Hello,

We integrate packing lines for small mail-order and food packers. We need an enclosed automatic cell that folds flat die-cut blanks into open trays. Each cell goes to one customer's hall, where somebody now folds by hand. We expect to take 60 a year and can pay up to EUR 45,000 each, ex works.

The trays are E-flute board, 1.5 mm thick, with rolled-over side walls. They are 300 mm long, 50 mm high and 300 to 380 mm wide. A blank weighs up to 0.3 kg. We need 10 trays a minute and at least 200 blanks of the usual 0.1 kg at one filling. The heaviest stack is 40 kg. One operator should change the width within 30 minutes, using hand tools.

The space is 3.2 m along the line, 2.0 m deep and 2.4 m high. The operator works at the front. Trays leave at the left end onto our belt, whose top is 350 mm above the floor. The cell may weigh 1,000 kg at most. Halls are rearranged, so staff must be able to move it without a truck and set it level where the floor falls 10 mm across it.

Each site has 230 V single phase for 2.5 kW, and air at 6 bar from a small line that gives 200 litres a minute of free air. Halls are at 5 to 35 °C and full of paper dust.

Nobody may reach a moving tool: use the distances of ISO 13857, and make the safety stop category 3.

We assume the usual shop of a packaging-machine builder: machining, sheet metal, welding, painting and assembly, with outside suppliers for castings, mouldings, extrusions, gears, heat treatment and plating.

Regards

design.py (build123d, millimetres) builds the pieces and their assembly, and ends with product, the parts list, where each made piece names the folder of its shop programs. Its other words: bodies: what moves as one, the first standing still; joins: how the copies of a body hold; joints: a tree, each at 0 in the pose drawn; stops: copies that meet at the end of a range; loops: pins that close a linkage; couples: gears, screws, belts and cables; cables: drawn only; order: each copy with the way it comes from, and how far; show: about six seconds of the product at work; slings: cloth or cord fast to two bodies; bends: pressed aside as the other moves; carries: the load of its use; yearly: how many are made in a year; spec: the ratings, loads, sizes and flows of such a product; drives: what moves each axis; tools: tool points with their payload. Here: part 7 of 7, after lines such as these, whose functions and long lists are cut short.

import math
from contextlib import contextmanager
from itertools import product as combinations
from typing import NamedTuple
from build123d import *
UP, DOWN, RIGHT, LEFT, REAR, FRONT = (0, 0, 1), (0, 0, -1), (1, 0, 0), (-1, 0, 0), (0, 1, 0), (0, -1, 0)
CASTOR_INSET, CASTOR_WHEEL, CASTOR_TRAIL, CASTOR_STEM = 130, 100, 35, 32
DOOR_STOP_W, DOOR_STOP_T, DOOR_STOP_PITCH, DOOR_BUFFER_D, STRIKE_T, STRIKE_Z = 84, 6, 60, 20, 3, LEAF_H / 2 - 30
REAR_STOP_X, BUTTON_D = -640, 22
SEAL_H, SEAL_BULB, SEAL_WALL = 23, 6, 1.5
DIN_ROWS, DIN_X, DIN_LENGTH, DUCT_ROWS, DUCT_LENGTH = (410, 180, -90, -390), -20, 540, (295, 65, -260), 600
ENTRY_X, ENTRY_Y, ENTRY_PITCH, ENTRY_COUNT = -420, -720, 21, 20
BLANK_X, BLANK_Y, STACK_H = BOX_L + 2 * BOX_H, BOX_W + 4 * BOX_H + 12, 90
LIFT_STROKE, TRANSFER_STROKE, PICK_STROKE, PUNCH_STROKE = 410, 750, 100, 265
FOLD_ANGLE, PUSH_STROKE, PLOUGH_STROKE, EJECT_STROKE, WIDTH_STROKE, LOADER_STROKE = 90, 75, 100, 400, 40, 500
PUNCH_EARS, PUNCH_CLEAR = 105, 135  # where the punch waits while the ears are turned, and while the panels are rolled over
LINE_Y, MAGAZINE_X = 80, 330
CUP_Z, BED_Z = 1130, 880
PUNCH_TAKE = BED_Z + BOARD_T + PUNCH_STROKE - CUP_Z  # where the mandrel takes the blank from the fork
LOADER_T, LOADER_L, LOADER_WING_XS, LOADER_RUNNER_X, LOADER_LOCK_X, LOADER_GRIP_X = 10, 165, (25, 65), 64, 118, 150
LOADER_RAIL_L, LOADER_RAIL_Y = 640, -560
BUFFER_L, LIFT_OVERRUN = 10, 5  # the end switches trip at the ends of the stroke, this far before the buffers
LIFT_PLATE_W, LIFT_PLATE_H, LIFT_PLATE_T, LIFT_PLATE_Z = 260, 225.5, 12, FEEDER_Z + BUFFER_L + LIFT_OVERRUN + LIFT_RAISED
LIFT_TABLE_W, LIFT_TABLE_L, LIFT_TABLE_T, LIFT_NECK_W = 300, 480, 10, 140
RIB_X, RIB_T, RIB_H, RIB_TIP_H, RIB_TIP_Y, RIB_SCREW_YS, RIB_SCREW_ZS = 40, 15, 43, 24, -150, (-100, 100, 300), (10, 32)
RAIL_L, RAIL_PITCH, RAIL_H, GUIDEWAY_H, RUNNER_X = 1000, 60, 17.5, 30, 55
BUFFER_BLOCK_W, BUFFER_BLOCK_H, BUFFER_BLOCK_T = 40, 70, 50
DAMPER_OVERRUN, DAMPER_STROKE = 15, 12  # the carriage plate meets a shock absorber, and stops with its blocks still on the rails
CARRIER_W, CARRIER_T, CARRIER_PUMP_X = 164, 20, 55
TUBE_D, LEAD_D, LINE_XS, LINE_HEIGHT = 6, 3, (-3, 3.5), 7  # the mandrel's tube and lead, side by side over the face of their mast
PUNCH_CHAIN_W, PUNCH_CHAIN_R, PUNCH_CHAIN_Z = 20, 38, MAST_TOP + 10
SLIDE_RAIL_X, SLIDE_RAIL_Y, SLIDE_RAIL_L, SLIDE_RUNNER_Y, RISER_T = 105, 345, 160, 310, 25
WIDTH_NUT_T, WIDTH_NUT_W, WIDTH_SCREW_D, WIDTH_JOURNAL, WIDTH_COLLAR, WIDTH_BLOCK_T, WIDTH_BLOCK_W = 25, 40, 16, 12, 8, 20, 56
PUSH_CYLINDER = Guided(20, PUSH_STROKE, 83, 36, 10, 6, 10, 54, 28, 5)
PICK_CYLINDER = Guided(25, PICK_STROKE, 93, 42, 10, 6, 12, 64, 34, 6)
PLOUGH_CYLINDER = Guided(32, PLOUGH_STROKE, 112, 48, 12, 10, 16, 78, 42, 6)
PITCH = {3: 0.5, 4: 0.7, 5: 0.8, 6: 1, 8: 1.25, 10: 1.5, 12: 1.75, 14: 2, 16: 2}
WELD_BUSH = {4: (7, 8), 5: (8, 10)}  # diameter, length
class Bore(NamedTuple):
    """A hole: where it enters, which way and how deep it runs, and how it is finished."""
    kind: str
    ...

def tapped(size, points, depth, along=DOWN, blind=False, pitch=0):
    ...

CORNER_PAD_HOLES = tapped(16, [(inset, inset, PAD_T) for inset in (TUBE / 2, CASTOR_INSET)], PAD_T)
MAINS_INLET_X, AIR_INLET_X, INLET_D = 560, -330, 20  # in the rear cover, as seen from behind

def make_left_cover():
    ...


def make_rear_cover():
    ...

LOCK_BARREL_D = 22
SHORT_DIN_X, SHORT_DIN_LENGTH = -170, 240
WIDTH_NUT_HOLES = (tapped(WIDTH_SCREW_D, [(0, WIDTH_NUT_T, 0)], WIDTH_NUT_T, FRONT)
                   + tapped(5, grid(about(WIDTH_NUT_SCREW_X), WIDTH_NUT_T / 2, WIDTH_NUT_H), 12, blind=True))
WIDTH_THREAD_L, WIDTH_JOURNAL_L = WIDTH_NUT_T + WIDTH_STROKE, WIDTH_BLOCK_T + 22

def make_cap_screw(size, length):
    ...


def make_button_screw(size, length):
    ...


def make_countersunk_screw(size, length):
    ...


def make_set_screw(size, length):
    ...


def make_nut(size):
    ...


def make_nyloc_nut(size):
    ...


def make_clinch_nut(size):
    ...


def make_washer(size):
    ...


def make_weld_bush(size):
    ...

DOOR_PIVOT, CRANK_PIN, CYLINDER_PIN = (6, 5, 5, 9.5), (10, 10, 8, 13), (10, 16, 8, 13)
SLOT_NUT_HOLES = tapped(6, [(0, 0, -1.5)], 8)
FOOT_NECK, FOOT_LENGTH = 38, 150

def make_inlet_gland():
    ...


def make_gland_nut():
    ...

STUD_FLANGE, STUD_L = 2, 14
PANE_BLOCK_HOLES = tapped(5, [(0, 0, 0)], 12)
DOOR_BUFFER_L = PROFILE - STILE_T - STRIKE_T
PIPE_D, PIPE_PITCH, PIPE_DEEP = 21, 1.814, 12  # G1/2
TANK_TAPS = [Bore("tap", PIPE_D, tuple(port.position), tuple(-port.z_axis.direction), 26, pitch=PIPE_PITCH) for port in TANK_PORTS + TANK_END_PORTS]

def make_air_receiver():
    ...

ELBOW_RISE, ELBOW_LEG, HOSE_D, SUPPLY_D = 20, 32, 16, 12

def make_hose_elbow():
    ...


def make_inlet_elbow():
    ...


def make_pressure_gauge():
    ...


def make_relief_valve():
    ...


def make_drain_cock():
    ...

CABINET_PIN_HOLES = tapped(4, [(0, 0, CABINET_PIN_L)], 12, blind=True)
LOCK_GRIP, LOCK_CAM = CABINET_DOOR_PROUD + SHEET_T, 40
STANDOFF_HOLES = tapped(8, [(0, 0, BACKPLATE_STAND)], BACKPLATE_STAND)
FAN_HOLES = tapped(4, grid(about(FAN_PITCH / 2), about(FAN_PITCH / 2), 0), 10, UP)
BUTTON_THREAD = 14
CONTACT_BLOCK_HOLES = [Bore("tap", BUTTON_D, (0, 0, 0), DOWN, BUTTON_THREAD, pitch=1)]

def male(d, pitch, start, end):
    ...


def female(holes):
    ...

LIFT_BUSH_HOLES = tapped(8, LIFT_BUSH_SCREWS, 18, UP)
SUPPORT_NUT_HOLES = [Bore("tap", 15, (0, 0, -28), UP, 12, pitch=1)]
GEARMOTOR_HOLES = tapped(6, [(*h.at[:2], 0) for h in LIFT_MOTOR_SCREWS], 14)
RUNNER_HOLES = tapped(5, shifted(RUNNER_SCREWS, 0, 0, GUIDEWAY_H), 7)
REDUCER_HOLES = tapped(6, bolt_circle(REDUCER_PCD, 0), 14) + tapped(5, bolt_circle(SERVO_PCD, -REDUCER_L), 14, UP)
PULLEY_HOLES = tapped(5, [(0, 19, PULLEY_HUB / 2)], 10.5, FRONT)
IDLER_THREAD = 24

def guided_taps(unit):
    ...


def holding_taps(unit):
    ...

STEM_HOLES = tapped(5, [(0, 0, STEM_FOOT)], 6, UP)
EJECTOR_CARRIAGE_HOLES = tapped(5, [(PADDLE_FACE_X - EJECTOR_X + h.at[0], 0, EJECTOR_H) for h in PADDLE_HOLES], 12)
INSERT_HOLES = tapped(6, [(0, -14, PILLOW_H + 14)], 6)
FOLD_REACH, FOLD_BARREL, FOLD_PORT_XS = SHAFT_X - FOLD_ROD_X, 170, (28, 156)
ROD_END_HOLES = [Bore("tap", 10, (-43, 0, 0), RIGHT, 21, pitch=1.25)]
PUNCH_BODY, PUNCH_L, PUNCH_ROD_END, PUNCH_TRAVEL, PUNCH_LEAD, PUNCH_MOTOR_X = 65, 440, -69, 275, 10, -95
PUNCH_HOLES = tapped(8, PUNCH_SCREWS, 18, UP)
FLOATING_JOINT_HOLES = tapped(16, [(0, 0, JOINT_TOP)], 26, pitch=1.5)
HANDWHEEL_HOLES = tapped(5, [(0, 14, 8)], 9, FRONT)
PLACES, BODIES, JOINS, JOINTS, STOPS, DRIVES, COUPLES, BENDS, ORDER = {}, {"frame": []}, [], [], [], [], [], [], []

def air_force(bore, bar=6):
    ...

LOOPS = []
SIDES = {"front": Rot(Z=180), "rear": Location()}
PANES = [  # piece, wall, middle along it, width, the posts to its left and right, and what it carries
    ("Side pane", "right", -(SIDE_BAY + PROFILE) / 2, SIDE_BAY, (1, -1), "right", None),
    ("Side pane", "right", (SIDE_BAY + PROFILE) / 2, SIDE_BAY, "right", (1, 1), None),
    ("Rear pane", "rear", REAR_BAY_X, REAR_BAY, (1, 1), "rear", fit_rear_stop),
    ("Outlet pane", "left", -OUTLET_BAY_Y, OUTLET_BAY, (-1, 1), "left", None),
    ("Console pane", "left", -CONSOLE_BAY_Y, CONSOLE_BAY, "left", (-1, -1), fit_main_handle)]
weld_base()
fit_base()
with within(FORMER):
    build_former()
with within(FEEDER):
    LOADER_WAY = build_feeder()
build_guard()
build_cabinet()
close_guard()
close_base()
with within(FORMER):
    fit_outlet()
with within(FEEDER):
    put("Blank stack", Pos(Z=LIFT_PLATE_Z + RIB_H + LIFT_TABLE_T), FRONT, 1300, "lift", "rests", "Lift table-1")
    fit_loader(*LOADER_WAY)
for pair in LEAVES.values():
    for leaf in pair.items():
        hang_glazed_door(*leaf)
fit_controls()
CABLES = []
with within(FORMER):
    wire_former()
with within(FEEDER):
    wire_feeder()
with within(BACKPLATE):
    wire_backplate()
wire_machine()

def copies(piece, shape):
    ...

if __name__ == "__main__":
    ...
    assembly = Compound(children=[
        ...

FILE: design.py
        *copies("Rear cover", make_rear_cover()),  # Rear cover
        *copies("Inlet gland", make_inlet_gland()),  # Inlet gland
        *copies("Gland nut", make_gland_nut()),  # Gland nut
        *copies("Left cover", make_left_cover()),  # Left cover
        *copies("Air receiver", make_air_receiver()),  # Air receiver
        *copies("Hose elbow", make_hose_elbow()),  # Hose elbow
        *copies("Inlet elbow", make_inlet_elbow()),  # Inlet elbow
        *copies("Pressure gauge", make_pressure_gauge()),  # Pressure gauge
        *copies("Relief valve", make_relief_valve()),  # Relief valve
        *copies("Drain cock", make_drain_cock()),  # Drain cock
        *copies("Button screw M5x8", make_button_screw(5, 8)),  # Button screw M5x8
        *copies("Button screw M5x12", make_button_screw(5, 12)),  # Button screw M5x12
        *copies("Button screw M10x25", make_button_screw(10, 25)),  # Button screw M10x25
        *copies("Cap screw M3x16", make_cap_screw(3, 16)),  # Cap screw M3x16
        *copies("Cap screw M4x6", make_cap_screw(4, 6)),  # Cap screw M4x6
        *copies("Cap screw M4x8", make_cap_screw(4, 8)),  # Cap screw M4x8
        *copies("Cap screw M4x10", make_cap_screw(4, 10)),  # Cap screw M4x10
        *copies("Cap screw M4x12", make_cap_screw(4, 12)),  # Cap screw M4x12
        *copies("Cap screw M4x16", make_cap_screw(4, 16)),  # Cap screw M4x16
        *copies("Cap screw M4x20", make_cap_screw(4, 20)),  # Cap screw M4x20
        *copies("Cap screw M5x12", make_cap_screw(5, 12)),  # Cap screw M5x12
        *copies("Cap screw M5x16", make_cap_screw(5, 16)),  # Cap screw M5x16
        *copies("Cap screw M5x20", make_cap_screw(5, 20)),  # Cap screw M5x20
        *copies("Cap screw M5x25", make_cap_screw(5, 25)),  # Cap screw M5x25
        *copies("Cap screw M5x35", make_cap_screw(5, 35)),  # Cap screw M5x35
        *copies("Cap screw M5x45", make_cap_screw(5, 45)),  # Cap screw M5x45
        *copies("Cap screw M5x50", make_cap_screw(5, 50)),  # Cap screw M5x50
        *copies("Cap screw M6x12", make_cap_screw(6, 12)),  # Cap screw M6x12
        *copies("Cap screw M6x16", make_cap_screw(6, 16)),  # Cap screw M6x16
        *copies("Cap screw M6x20", make_cap_screw(6, 20)),  # Cap screw M6x20
        *copies("Cap screw M6x25", make_cap_screw(6, 25)),  # Cap screw M6x25
        *copies("Cap screw M6x30", make_cap_screw(6, 30)),  # Cap screw M6x30
        *copies("Cap screw M6x45", make_cap_screw(6, 45)),  # Cap screw M6x45
        *copies("Cap screw M6x50", make_cap_screw(6, 50)),  # Cap screw M6x50
        *copies("Cap screw M6x55", make_cap_screw(6, 55)),  # Cap screw M6x55
        *copies("Cap screw M8x16", make_cap_screw(8, 16)),  # Cap screw M8x16
        *copies("Cap screw M8x20", make_cap_screw(8, 20)),  # Cap screw M8x20
        *copies("Cap screw M8x25", make_cap_screw(8, 25)),  # Cap screw M8x25
        *copies("Cap screw M8x30", make_cap_screw(8, 30)),  # Cap screw M8x30
        *copies("Cap screw M8x35", make_cap_screw(8, 35)),  # Cap screw M8x35
        *copies("Cap screw M8x40", make_cap_screw(8, 40)),  # Cap screw M8x40
        *copies("Cap screw M8x45", make_cap_screw(8, 45)),  # Cap screw M8x45
        *copies("Cap screw M10x25", make_cap_screw(10, 25)),  # Cap screw M10x25
        *copies("Cap screw M10x30", make_cap_screw(10, 30)),  # Cap screw M10x30
        *copies("Cap screw M10x35", make_cap_screw(10, 35)),  # Cap screw M10x35
        *copies("Cap screw M10x40", make_cap_screw(10, 40)),  # Cap screw M10x40
        *copies("Cap screw M12x35", make_cap_screw(12, 35)),  # Cap screw M12x35
        *copies("Cap screw M12x45", make_cap_screw(12, 45)),  # Cap screw M12x45
        *copies("Clinch nut M4", make_clinch_nut(4)),  # Clinch nut M4
        *copies("Clinch nut M6", make_clinch_nut(6)),  # Clinch nut M6
        *copies("Countersunk screw M4x8", make_countersunk_screw(4, 8)),  # Countersunk screw M4x8
        *copies("Countersunk screw M4x10", make_countersunk_screw(4, 10)),  # Countersunk screw M4x10
        *copies("Countersunk screw M4x12", make_countersunk_screw(4, 12)),  # Countersunk screw M4x12
        *copies("Countersunk screw M6x16", make_countersunk_screw(6, 16)),  # Countersunk screw M6x16
        *copies("Countersunk screw M6x20", make_countersunk_screw(6, 20)),  # Countersunk screw M6x20
        *copies("Countersunk screw M6x35", make_countersunk_screw(6, 35)),  # Countersunk screw M6x35
        *copies("Nut M16", make_nut(16)),  # Nut M16
        *copies("Nyloc nut M6", make_nyloc_nut(6)),  # Nyloc nut M6
        *copies("Nyloc nut M10", make_nyloc_nut(10)),  # Nyloc nut M10
        *copies("Set screw M5x8", make_set_screw(5, 8)),  # Set screw M5x8
        *copies("Set screw M6x5", make_set_screw(6, 5)),  # Set screw M6x5
        *copies("Set screw M8x12", make_set_screw(8, 12)),  # Set screw M8x12
        *copies("Washer M8", make_washer(8)),  # Washer M8
        *copies("Washer M4", make_washer(4)),  # Washer M4
        *copies("Washer M6", make_washer(6)),  # Washer M6
        *copies("Weld bush M4", make_weld_bush(4)),  # Weld bush M4
        *copies("Weld bush M5", make_weld_bush(5)),  # Weld bush M5
    ])


def made(material, finish, *names):
    return {name: {"folder": name.lower().replace(" ", "_"), "material": material, "finish": finish} for name in names}


def bought(what, finish, grams, material, threads=(), **words):
    return {"bought": what, "finish": finish, "grams": grams, "material": material, **({"threads": list(threads)} if threads else {}), **words}


def shoulder_thread(d, length, size, thread):
    return male(size, PITCH[size], (0, 0, -length), (0, 0, -length - thread))


def guided_name(unit):
    return f"guided air cylinder {unit.bore} x {unit.stroke} with two throttles and two reed switches, {air_force(unit.bore)} N at 6 bar"


WHITE, SMOKED, ANODISED, BLACK = "#dfe6ec paint", "#0b0a10 plastic", "#c9ced8 aluminium", "black plastic"
STEEL, SHEET, ALLOY, EXTRUDED, STAINLESS = "mild steel S235", "steel DC01", "aluminium 6061-T6", "aluminium 6063-T6", "stainless steel 304"
STANDARDS = {"Cap screw": "ISO4762", "Button screw": "ISO7380", "Countersunk screw": "ISO10642", "Set screw": "ISO4026",
             "Nut": "ISO4032", "Nyloc nut": "ISO7040", "Clinch nut": "CLINCH", "Washer": "ISO7089"}
PIPE_THREAD = male(PIPE_D, PIPE_PITCH, (0, 0, 0), (0, 0, -PIPE_DEEP))
LOCK_THREAD = male(LOCK_BARREL_D, 1.5, (0, 0, 0), (0, 0, 0.5 - LOCK_GRIP))
BUTTON_STEM = male(BUTTON_D, 1, (0, 0, 0), (0, 0, -BUTTON_THREAD))
CASTOR, HINGE, CABINET_HINGE = "heavy-duty swivel castor with M16 stem, 100 x 46 nylon wheel, 400 kg", "die-cast profile hinge 78 x 62, 40 kg a pair", "weld-on hinge 12 x 45, its pin tapped M4 for a retaining screw, 30 kg a pair"
LOCK, LATCH = "quarter-turn cam lock 22 x 23, ramped cam 40", "flush lever latch with push button 30 x 114, ramped cam 40"
MAIN_HANDLE_UNIT = "lockable rotary handle for the main switch, 64 x 64, hole 22, with 6 mm square shaft"
BALL_SCREW, SUPPORT = "ball screw and nut 20 x 5, 15.2 kN", "fixed bearing unit FK15 with two angular-contact bearings and lock nut"
GEARMOTOR_UNIT, SERVO_UNIT = "AC gear motor 230 V 120 W, 4:1, 350 rpm, with spring brake", "AC servo motor 230 V 750 W, 2.4 N m, 3000 rpm, with spring brake and 17-bit encoder"
REDUCER, IDLER = "planetary reducer 80, 5:1, 50 N m, with clamp hub", "idler pulley HTD 5M, 30 teeth, with two sealed ball bearings and axle"
LONG_GUIDEWAY, SHORT_GUIDEWAY = f"profile rail 20, {RAIL_L} long, with two carriages, 17.8 kN", f"profile rail and carriage 20, {SLIDE_RAIL_L} long, 17.8 kN"
LOADER_GUIDEWAY = f"profile rail and carriage 20, {LOADER_RAIL_L} long, 17.8 kN"
EJECT_UNIT = f"rodless air cylinder 25 x {EJECT_STROKE} with two throttles and two reed switches, 295 N at 6 bar"
FOLD_UNIT = "round air cylinder 32 x 60 with pivot eye, stroke stops, two throttles and two reed switches, 483 N at 6 bar"
PUNCH_UNIT = f"electric cylinder 50 x {PUNCH_TRAVEL} with ISO 15552 mounting, rod M16 x 1.5, lead {PUNCH_LEAD}, 500 mm/s, with AC servo motor 230 V 750 W, spring brake and absolute encoder"
PILLOW = "pillow block UCP204, shaft 20"
PUSHERS, PLOUGHS = [f"{side} pusher {k}" for side in SIDES for k in (1, 2)], [f"{side} plough" for side in SIDES]

product = {
    "name": "Enclosed box-folding cell",
    "yearly": 60,
    "pieces": {
        **made(STEEL, WHITE, "Leg", "Front top tube", "Front low tube", "Rear top tube", "Rear low tube", "Side top tube", "Cross tube", "Cabinet tube", "Mullion",
               "Pedestal", "Station pad", "Sill boss", "Cabinet boss", "Cover tab", "Tank post", "Air panel", "Chute stay"),
        **made(SHEET, WHITE, "Left deck", "Right deck", "Cable tray", "Service cover", "Tank cover", "Left cover", "Rear cover", "Lower door",
               "Cabinet shell", "Cabinet roof", "Cabinet floor", "Cabinet front", "Cabinet door", "Console case", "Console panel", "Chute", "Outlet hood"),
        **made("galvanised steel DX51D", "zinc steel", "Backplate", "Chain tray"),
        **made(EXTRUDED, ANODISED, "Corner post", "Door post", "Mid post", "Wired post", "Front rail", "Rear rail", "Rear sill", "Side rail", "Side sill",
               "Door sill", "Roof rail", "Hinge stile", "Meeting stile", "Door rail", "Column", "Beam"),
        **made("PVC", BLACK, "Post strip", "Mid post strip", "Long strip", "Side strip", "Sill strip", "Hinge strip", "End strip", "Short strip"),
        **made("PC", SMOKED, "Side pane", "Rear pane", "Console pane", "Outlet pane", "Roof pane", "Door pane"),
        **made(STEEL, "zinc steel", "Feeder plate", "Former plate", "Nut bar", "Joining plate", "Door stop", "Switch flag", "Chain arm", "Fold link", "Plough stand", "Paddle",
               "Gate bracket", "Cup bracket"),
        **made("steel C45", "zinc steel", "Crank", "Pivot post", "Motor spacer", "End post"),
        **made("steel C45", "chrome", "Folding iron", "Roller"),
        **made("hardened shaft steel", "ground steel", "Lift shaft", "Guide rod", "Folding shaft"),
        **made(ALLOY, "aluminium", "Lift head", "Lift motor plate", "Lift carriage", "Nut block", "Lift rib", "Lift table", "Servo plate", "Idler plate", "Buffer block",
               "Carriage", "Belt arm", "Pick arm", "Cup fork", "Bed rail", "Bearing stand", "Bridge post", "Bridge", "Mandrel", "Mandrel carrier", "Rail riser",
               "Slide table", "Width block", "Left roller arm", "Right roller arm", "Magazine guide", "Guide foot", "Fork arm", "Skid", "Loader",
               "Loader guide", "Switch block", "Ledge", "Line mast", "Chain post"),
        **made(STAINLESS, "stainless steel", "End guide", "Side guide", "Gate", "Bed", "Pusher", "Plough", "Ear finger"),
        "Corner pad": {"folder": "corner_pad", "material": STEEL, "finish": WHITE, "threads": female(CORNER_PAD_HOLES)},
        "Width screw": {"folder": "width_screw", "material": "stainless steel 303", "finish": "stainless steel", "threads": male(WIDTH_SCREW_D, 2, (0, 0, 0), (0, 0, WIDTH_THREAD_L))},
        "Width nut": {"folder": "width_nut", "material": "phosphor bronze", "finish": "bronze", "threads": female(WIDTH_NUT_HOLES[:1])},
        **{name: {"bought": f"{STANDARDS[kind]} M{size}", "finish": "zinc steel"} for name in PLACES for kind, _, size in [name.rpartition(" M")] if kind in STANDARDS},
        **{f"Weld bush M{size}": bought(f"weld-in threaded bush M{size}, {d} x {length}", WHITE, round((d * d - size * size) * length * 0.0062), "mild steel",
                                        female(tapped(size, [(0, 0, 0)], length))) for size, (d, length) in WELD_BUSH.items()},
        "Cup nut": {"bought": "ISO4035 M10x1"},
        "Jam nut": {"bought": "ISO4035 M16x1.5"},
        "Dowel": {"bought": "ISO2338 8x24"},
        "Small dowel": {"bought": "ISO2338 5x24"},
        "Diamond pin": bought("diamond dowel pin 8 m6 x 24, hardened and ground", "ground steel", 7, "steel"),
        "Roller bearing inner": {"bought": "BEARING 6001"},
        "Roller bearing outer": {"bought": "BEARING 6001"},
        "Lift bearing inner": {"bought": "BEARING 6002"},
        "Lift bearing outer": {"bought": "BEARING 6002"},
        "Door pivot": bought("shoulder screw ISO 7379 6 x 5, M5, with locking patch", "black steel", 5, "steel", shoulder_thread(*DOOR_PIVOT)),
        "Crank pin": bought("shoulder screw ISO 7379 10 x 10, M8, with locking patch", "black steel", 20, "steel", shoulder_thread(*CRANK_PIN)),
        "Cylinder pin": bought("shoulder screw ISO 7379 10 x 16, M8, with locking patch", "black steel", 24, "steel", shoulder_thread(*CYLINDER_PIN)),
        "Pivot washer": bought("nylon washer 6.2 x 12 x 3", "white plastic", 0.3, "PA6"),
        "Stop washer": bought("large washer 6.4 x 24 x 2", "zinc steel", 6.5, "steel"),
        "Thrust collar": bought("slit clamp collar 12 x 28 x 7 with its screw", "black steel", 27, "steel"),
        "Link bush": bought("flanged composite bush 10 x 12 x 9", "bronze", 3, "bronze"),
        "Screw bush": bought("flanged composite bush 12 x 14 x 12", "bronze", 5, "bronze"),
        "Slot nut": bought("hammer nut for profile 45, slot 10, M6", "zinc steel", 7, "steel", female(SLOT_NUT_HOLES)),
        "Castor head": bought(CASTOR, "black paint", 250, "steel", male(16, 2, (0, 0, 0), (0, 0, CASTOR_STEM))),
        "Castor fork": bought(CASTOR, "black paint", 700, "steel"),
        "Castor wheel": bought(CASTOR, BLACK, 420, "PA6"),
        "Levelling foot": bought("steel levelling foot M16 x 112, base 100, 1500 kg", "chrome", 900, "steel", male(16, 2, (0, 0, FOOT_NECK), (0, 0, FOOT_LENGTH))),
        "Lower pull": bought("snap-in flush pull 52 x 176", "#9db0b2 plastic", 40, "ABS", inside=BLACK),
        "Door pull": bought("snap-in recessed pull 56 x 138", "#dfe6ec plastic", 30, "ABS"),
        "Magnetic catch": bought("magnetic catch 46 x 14, 6 kg", "white plastic", 25, "ABS"),
        "Grommet": bought("rubber grommet for a hole of 64", "black rubber", 12, "rubber EPDM"),
        "Small grommet": bought("rubber grommet for a hole of 22", "black rubber", 1.5, "rubber EPDM"),
        "Cable bush": bought("ribbed push-in nylon cable bush 10 x 8.4 x 34", BLACK, 1, "PA6"),
        "Inlet gland": bought("cable gland M20", "grey plastic", 12, "PA6", male(INLET_D, 1.5, (0, 0, 0), (0, 0, -10))),
        "Gland nut": bought("gland lock nut M20", "grey plastic", 2, "PA6", female([Bore("tap", INLET_D, (0, 0, 0), UP, 5, pitch=1.5)])),
        "Ring terminal": bought("ring terminal M6 for the earth wire", "tinned copper", 3, "copper"),
        "Contact washer": bought("hardened earthing washer 6.4 x 22 x 2.5, toothed, for anodised profile", "zinc steel", 7, "steel"),
        "Earth stud": bought("weld stud M6 x 14 for the earth wire", "copper", 5, "mild steel", male(6, 1, (0, 0, STUD_FLANGE), (0, 0, STUD_L))),
        "Post cap": bought("end cap for profile 45 x 45, with ribbed peg", "#c9ced8 plastic", 7, "PA6"),
        "Pane block": bought("quarter-turn panel clip for slot 10, with M5 nut", BLACK, 16, "PA6-GF30", female(PANE_BLOCK_HOLES)),
        "Hinge post leaf": bought(HINGE, "black paint", 95, "zinc"),
        "Hinge door leaf": bought(HINGE, "black paint", 85, "zinc"),
        "Interlock switch": bought("coded safety switch with spring guard lock of 2000 N, escape release and auxiliary release by triangular key, 24 V 5 W, two channels", "red plastic", 230, "PBT"),
        "Door buffer": bought(f"rubber buffer {DOOR_BUFFER_D} x {DOOR_BUFFER_L} with holding magnet of 25 N and M6 stud", "black rubber", 22, "rubber", male(6, 1, (0, 0, 0), (0, 0, -DOOR_STOP_T))),
        "Strike": bought(f"steel strike disc {DOOR_BUFFER_D} x {STRIKE_T} for a magnet, countersunk for M4", "zinc steel", 6, "steel"),
        "Interlock actuator": bought("coded locking bolt for the safety switch", "red plastic", 60, "PBT"),
        "Signal lamp": bought("three-colour LED signal lamp 24 V 3 W on a folding foot", "#eef0f6 plastic", 260, "PC", male(6, 1, (0, 0, 0), (0, 0, -10))),
        "Air receiver": bought("certified air receiver 70 l, 10 bar, with feet and eight G1/2 ports", "#d9dfea paint", 31000, "steel", female(TANK_TAPS)),
        "Hose elbow": bought("swivel elbow G1/2 for 16 mm hose, 10 bar", "nickel", 110, "brass", PIPE_THREAD),
        "Pressure gauge": bought("pressure gauge 63, back entry G1/2, 0 to 16 bar", "stainless steel", 150, "steel", PIPE_THREAD),
        "Relief valve": bought("relief valve G1/2, 10 bar", "brass", 120, "brass", PIPE_THREAD),
        "Drain cock": bought("drain cock G1/2 with wing handle, 15 bar", "brass", 110, "brass", PIPE_THREAD),
        "Inlet elbow": bought(f"swivel push-in elbow G1/2 for {SUPPLY_D} mm tube, 10 bar", "nickel", 90, "brass", PIPE_THREAD),
        "Air service unit": bought("lockable shut-off valve with filter-regulator and gauge, G1/2", "grey paint", 900, "aluminium"),
        "Dump valve": bought("monitored double 3/2 dump valve G1/2 with soft start, category 3, 24 V 5 W, with pressure switch and four-way distributor", "aluminium", 1300, "aluminium"),
        "Lockout valve": bought("lockable 3/2 hand valve G1/2, 10 bar, with silencer and four-way distributor", "red paint", 800, "aluminium"),
        "Holding valve": bought("double pilot-operated check valve G1/8, 10 bar, with manual release", "aluminium", 70, "aluminium"),
        "Cabinet hinge pin": bought(CABINET_HINGE, "black paint", 45, "mild steel", female(CABINET_PIN_HOLES)),
        "Cabinet hinge socket": bought(CABINET_HINGE, "black paint", 20, "mild steel"),
        "Lock barrel": bought(LOCK, "chrome", 50, "zinc", LOCK_THREAD),
        "Lock plug": bought(LOCK, "chrome", 28, "zinc"),
        "Lock cam": bought(LOCK, "zinc steel", 19, "steel"),
        "Latch case": bought(LATCH, "chrome", 130, "zinc", LOCK_THREAD),
        "Latch lever": bought(LATCH, "chrome", 48, "zinc"),
        "Latch cam": bought(LATCH, "zinc steel", 19, "steel"),
        "Latch button": bought(LATCH, "#a3162c plastic", 1, "ABS"),
        "Lock nut": bought("panel nut M22 x 1.5", "zinc steel", 10, "steel", female([Bore("tap", LOCK_BARREL_D, (0, 0, 0), UP, 5, pitch=1.5)])),
        "Door seal": bought(f"self-adhesive hollow sponge-rubber door seal 12 x {SEAL_H}, 2.5 N for 100 mm at a squeeze of 2.5", "black rubber", 400, "rubber EPDM"),
        "Weld standoff": bought("flanged weld-on standoff 18 x 20, M8", WHITE, 41, "mild steel", female(STANDOFF_HOLES)),
        "Entry plate": bought(f"snap-in cable entry plate with {ENTRY_COUNT} grommets", "grey plastic", 110, "PA6"),
        "Filter fan": bought("filter fan 120, 24 V 5 W", BLACK, 330, "PBT", female(FAN_HOLES)),
        "Outlet filter": bought("outlet filter 120", BLACK, 70, "ABS", female(FAN_HOLES)),
        "DIN rail": bought(f"top-hat rail 35 x 7.5, {DIN_LENGTH} long", "zinc steel", 190, "steel"),
        "Short DIN rail": bought(f"top-hat rail 35 x 7.5, {SHORT_DIN_LENGTH} long", "zinc steel", 85, "steel"),
        "Wiring duct": bought(f"slotted wiring duct 40 x 60, {DUCT_LENGTH} long", "grey plastic", 200, "PVC"),
        "Main switch": bought("side-operated two-pole main switch with residual-current breaker, 230 V 20 A, with rail clip", "grey plastic", 300, "PA6 V0"),
        "Main switch plate": bought(MAIN_HANDLE_UNIT, "#e8c21a plastic", 40, "PA6", male(BUTTON_D, 1.5, (0, 0, 0), (0, 0, -BUTTON_THREAD))),
        "Main switch handle": bought(MAIN_HANDLE_UNIT, "red plastic", 80, "PA6"),
        "Circuit breaker": bought("circuit breaker, two poles, 230 V 10 A, with rail clip", "white plastic", 220, "PA6 V0"),
        "Power supply": bought("power supply 230 V to 24 V 10 A, with rail clip", "aluminium", 1000, "aluminium"),
        "Circuit protector": bought("electronic circuit breaker 24 V, eight channels of 2 A, with rail clip", "grey plastic", 200, "PA6 V0"),
        "Safety relay": bought("programmable safety relay 24 V with two-channel inputs, feedback loop and delayed outputs, with rail clip", "#e8c21a plastic", 300, "PA6 V0"),
        "PLC": bought("PLC 24 V 12 W with 32 inputs, 32 transistor outputs and two pulse outputs, with rail clip", "dark grey plastic", 850, "PC-ABS V0"),
        "Input module": bought("PLC module 24 V with 16 inputs and rail clip", "dark grey plastic", 300, "PC-ABS V0"),
        "Contactor": bought("contactor 230 V 25 A, coil 24 V, with mirror contact and rail clip", "grey plastic", 480, "PA6 V0"),
        "Mains terminals": bought("mains terminal block 6 mm2 with finger cover: L, N and six bridged earth terminals, with rail clip", "#8fbf26 plastic", 150, "PA6 V0"),
        "Terminal strip": bought("80 two-tier terminals 2.5 mm2 with earth terminals, 160 ways, each with rail clip", "grey plastic", 1300, "PA6 V0"),
        "Servo drive": bought("servo drive 230 V 750 W, 15 A peak, with safe torque off and brake output", "dark grey plastic", 1400, "aluminium"),
        "Lift controller": bought("reversing speed controller 230 V 200 W with brake output", "dark grey plastic", 700, "aluminium"),
        "Touch screen": bought("7 inch touch screen 24 V 8 W, with a clamp at each corner", BLACK, 600, "PC-ABS"),
        "Push button": bought("push button 22 mm, 24 V", "green plastic", 20, "PA6", BUTTON_STEM),
        "Stop button": bought("emergency stop button 22 mm, 40 mm head, twist release", "red plastic", 35, "PA6", BUTTON_STEM),
        "Contact block": bought("collar with two contact blocks for a 22 mm button, 24 V 3 A", "dark grey plastic", 35, "PA6", female(CONTACT_BLOCK_HOLES)),

        "Lift bush": bought("housed linear ball bush SC25UU, 980 N", "aluminium", 600, "aluminium", female(LIFT_BUSH_HOLES)),
        "Ball screw": bought(BALL_SCREW, "bright steel", 1600, "bearing steel", male(15, 1, (0, 0, -33), (0, 0, -45))),
        "Ball nut": bought(BALL_SCREW, "grey steel", 340, "bearing steel"),
        "Screw support": bought(SUPPORT, "black steel", 300, "steel"),
        "Screw support rings": bought(SUPPORT, "bright steel", 110, "bearing steel", female(SUPPORT_NUT_HOLES)),
        "Lift coupling": bought("jaw coupling 32 x 40 with clamp hubs, bores 15 and 12, 7 N m", "aluminium", 60, "aluminium"),
        "Lift gearmotor": bought(GEARMOTOR_UNIT, "grey paint", 5200, "aluminium", female(GEARMOTOR_HOLES)),
        "Lift gearmotor shaft": bought(GEARMOTOR_UNIT, "bright steel", 115, "steel"),
        "Proximity switch": bought("inductive proximity switch 24 V PNP, end-sensing, 4 mm on all metals", "#e8791a plastic", 30, "PBT"),
        "Photo eye": bought("photo-electric sensor 24 V PNP, diffuse, with adjustable background suppression", BLACK, 20, "PBT"),
        "Junction box": bought("sensor junction box 24 V, six M8 sockets", "#e8c21a plastic", 110, "PBT"),
        "Separator": bought("sheet separator leaf of spring steel, 36 wide, 35 high, 0.3 thick", "bright steel", 4, "stainless spring steel 301", flexible=True),
        "Loader grip": bought("cylindrical grip 22 x 80 with M8 stud", BLACK, 45, "bakelite", male(8, 1.25, (0, 0, 0), (0, 0, -LOADER_T))),
        "Blank stack": bought("stack of die-cut E-flute blanks", "#b98d5a paint", 45 * STACK_H, "card", prop=True),
        "Transfer rail": bought(LONG_GUIDEWAY, "ground steel", 2210, "bearing steel"),
        "Transfer block": bought(LONG_GUIDEWAY, "ground steel", 300, "bearing steel", female(RUNNER_HOLES)),
        "Slide rail": bought(SHORT_GUIDEWAY, "ground steel", 355, "bearing steel"),
        "Slide block": bought(SHORT_GUIDEWAY, "ground steel", 300, "bearing steel", female(RUNNER_HOLES)),
        "Loader rail": bought(LOADER_GUIDEWAY, "ground steel", 1415, "bearing steel"),
        "Loader block": bought(LOADER_GUIDEWAY, "ground steel", 300, "bearing steel", female(RUNNER_HOLES)),
        "Rubber buffer": bought(f"rubber buffer 15 x {BUFFER_L} with M6 stud", "black rubber", 6, "rubber", male(6, 1, (0, 0, 0), (0, 0, -12))),
        "Reducer case": bought(REDUCER, "aluminium", 1500, "steel", female(REDUCER_HOLES)),
        "Reducer output": bought(REDUCER, "bright steel", 480, "steel"),
        "Reducer input": bought(REDUCER, "bright steel", 220, "steel"),
        "Servo motor": bought(SERVO_UNIT, "black paint", 2600, "aluminium"),
        "Servo rotor": bought(SERVO_UNIT, "bright steel", 800, "steel"),
        "Drive pulley": bought("timing pulley HTD 5M, 30 teeth, 25 mm belt, bore 20, keyway", "aluminium", 120, "aluminium", female(PULLEY_HOLES)),
        "Idler pulley": bought(IDLER, "aluminium", 140, "aluminium"),
        "Idler axle": bought(IDLER, "zinc steel", 75, "steel", male(10, 1.5, (0, 0, 0), (0, 0, -IDLER_THREAD))),
        "Timing belt": bought("timing belt HTD 5M, 25 wide, steel cords, 2210 long", "black rubber", 260, "rubber", flexible=True),
        "Belt clamp": bought("toothed clamp plate for a belt HTD 5M, 25 wide", "aluminium", 55, "aluminium"),
        "Drag chain": bought("one-piece drag chain 50 x 22, radius 55, with end brackets", BLACK, 220, "TPU"),
        "Pick cylinder": bought(guided_name(PICK_CYLINDER), "aluminium", 1250, "aluminium", female(holding_taps(PICK_CYLINDER))),
        "Pick rods": bought(guided_name(PICK_CYLINDER), "bright steel", 650, "steel", female(guided_taps(PICK_CYLINDER))),
        "Push cylinder": bought(guided_name(PUSH_CYLINDER), "aluminium", 750, "aluminium"),
        "Push rods": bought(guided_name(PUSH_CYLINDER), "bright steel", 400, "steel", female(guided_taps(PUSH_CYLINDER))),
        "Plough cylinder": bought(guided_name(PLOUGH_CYLINDER), "aluminium", 1700, "aluminium", female(holding_taps(PLOUGH_CYLINDER))),
        "Plough rods": bought(guided_name(PLOUGH_CYLINDER), "bright steel", 1150, "steel", female(guided_taps(PLOUGH_CYLINDER))),
        "Cup stem": bought("sprung cup stem M10 x 1, 10 mm stroke", "nickel", 28, "brass", male(10, 1, (0, 0, 0), (0, 0, 20)) + female(STEM_HOLES)),
        "Suction cup": bought("bellows suction cup 20 mm, silicone, M5 male, 11 N", "#3d7fd0 rubber", 4, "silicone", male(5, 0.8, (0, 0, 0), (0, 0, 5))),
        "Flat cup": bought("flat suction cup 40 mm, silicone, on a stem M10 x 1, 50 N on board", "#3d7fd0 rubber", 20, "silicone", male(10, 1, (0, 0, 0), (0, 0, 14))),
        "Punch chain": bought(f"one-piece drag chain {PUNCH_CHAIN_W} x {2 * LINE_HEIGHT}, radius {PUNCH_CHAIN_R}, with end brackets", BLACK, 40, "TPU"),
        "Line clamp": bought(f"twin line clamp for {TUBE_D} and {LEAD_D} mm", BLACK, 5, "PP"),
        "Vacuum pump": bought("ejector vacuum generator, -0.8 bar, with four outlets, a plug and vacuum switch 24 V", BLACK, 45, "PBT"),
        "Valve terminal": bought("valve terminal with four 5/2 or 5/3 solenoid valves 24 V 1 W and eight sensor inputs", "#4f6f9a paint", 650, "aluminium"),
        "Eject cylinder": bought(EJECT_UNIT, "aluminium", 2000, "aluminium"),
        "Eject carriage": bought(EJECT_UNIT, "dark grey paint", 350, "aluminium", female(EJECTOR_CARRIAGE_HOLES)),
        "Pillow block": bought(PILLOW, "#2f6a55 paint", 560, "cast iron"),
        "Pillow insert": bought(PILLOW, "bright steel", 90, "bearing steel", female(INSERT_HOLES)),
        "Fold cylinder": bought(FOLD_UNIT, "stainless steel", 330, "stainless steel"),
        "Fold rod": bought(FOLD_UNIT, "bright steel", 160, "steel", male(10, 1.25, (FOLD_REACH - 46, 0, 0), (FOLD_REACH - 24, 0, 0))),
        "Rod end": bought("female rod end M10 x 1.25, bore 10, 14 kN", "zinc steel", 75, "steel", female(ROD_END_HOLES)),
        "Punch cylinder": bought(PUNCH_UNIT, "aluminium", 8200, "aluminium", female(PUNCH_HOLES)),
        "Punch rod": bought(PUNCH_UNIT, "bright steel", 1400, "steel", male(16, 1.5, (0, 0, -37), (0, 0, PUNCH_ROD_END))),
        "Floating joint": bought("floating joint M16 x 1.5, 11 kN", "black steel", 480, "steel", male(16, 1.5, (0, 0, 0), (0, 0, 1 - CARRIER_T)) + female(FLOATING_JOINT_HOLES)),
        "Guide bush": bought("long flanged linear ball bush LMF20L, 1400 N", "ground steel", 260, "bearing steel"),
        "Shock absorber": bought(f"hydraulic shock absorber M14 x 1.5, stroke {DAMPER_STROKE}, 30 J, with lock nut", "black steel", 90, "steel", male(14, 1.5, (0, 0, 0), (0, 0, -BUFFER_BLOCK_W))),
        "Handwheel": bought("disc handwheel 100 with handle, bore 12", BLACK, 150, "bakelite", female(HANDWHEEL_HOLES)),
        "Lock screw": bought("knurled thumb screw M6 x 24 with nylon tip", "black steel", 22, "steel", male(6, 1, (0, 0, 0), (0, 0, 24))),
    },
    "bodies": BODIES,
    "joins": JOINS,
    "joints": JOINTS,
    "stops": STOPS,
    "loops": LOOPS,
    "couples": COUPLES,
    "drives": DRIVES,
    "bends": BENDS,
    "slings": [["Drag chain-1", "frame", "transfer"], ["Punch chain-1", "frame", "punch"]],  # they roll and never go taut
    "tools": [{"on": "Cup fork-1", "at": [MAGAZINE_X, LINE_Y, CUP_Z], "payload_kg": 0.3},
              {"on": "Lift table-1", "at": [MAGAZINE_X, LINE_Y, LIFT_PLATE_Z + RIB_H + LIFT_TABLE_T], "payload_kg": 40}],
    "carries": [{"on": ["Lift table-1"], "newtons": 400}],
    "cables": CABLES,
    "order": ORDER,
    "show": [
        {"move": {"front left door": 120, "front right door": 120, "lift": -120}, "seconds": 1},
        {"move": {"lift": 0}, "light": True, "seconds": 0.6},
        {"move": {"pick": PICK_STROKE}, "seconds": 0.3},
        {"move": {"pick": 0}, "seconds": 0.3},
        {"move": {"transfer": TRANSFER_STROKE, "gate": PUSH_STROKE}, "seconds": 0.7},
        {"move": {"punch": PUNCH_TAKE}, "seconds": 0.15},  # the mandrel's cups grip, and then the fork's let go
        {"move": {"punch": PUNCH_EARS}, "seconds": 0.25},
        {"move": {"fold": FOLD_ANGLE, "transfer": 0}, "seconds": 0.7},
        {"move": {"punch": PUNCH_STROKE}, "seconds": 0.4},  # the bed's cups take the box
        {"move": {"fold": 0, **dict.fromkeys(PUSHERS, PUSH_STROKE)}, "seconds": 0.3},  # the roll-over creases are broken over the mandrel's rim
        {"move": dict.fromkeys(PUSHERS, 0), "seconds": 0.2},
        {"move": {"punch": PUNCH_CLEAR}, "seconds": 0.3},
        {"move": dict.fromkeys(PUSHERS, PUSH_STROKE), "seconds": 0.2},
        {"move": dict.fromkeys(PLOUGHS, PLOUGH_STROKE), "seconds": 0.3},
        {"move": dict.fromkeys(PUSHERS + PLOUGHS, 0), "seconds": 0.3},
        {"move": {"punch": PUNCH_STROKE}, "seconds": 0.3},
        {"move": {"punch": 0, "gate": 0}, "seconds": 0.55},
        {"move": {"eject": EJECT_STROKE}, "seconds": 0.7},
        {"move": {"eject": 0, "front left door": 0, "front right door": 0}, "seconds": 1}],
    "spec": {"grams": 700000,
             "volts": 230, "watts": 2500},
}
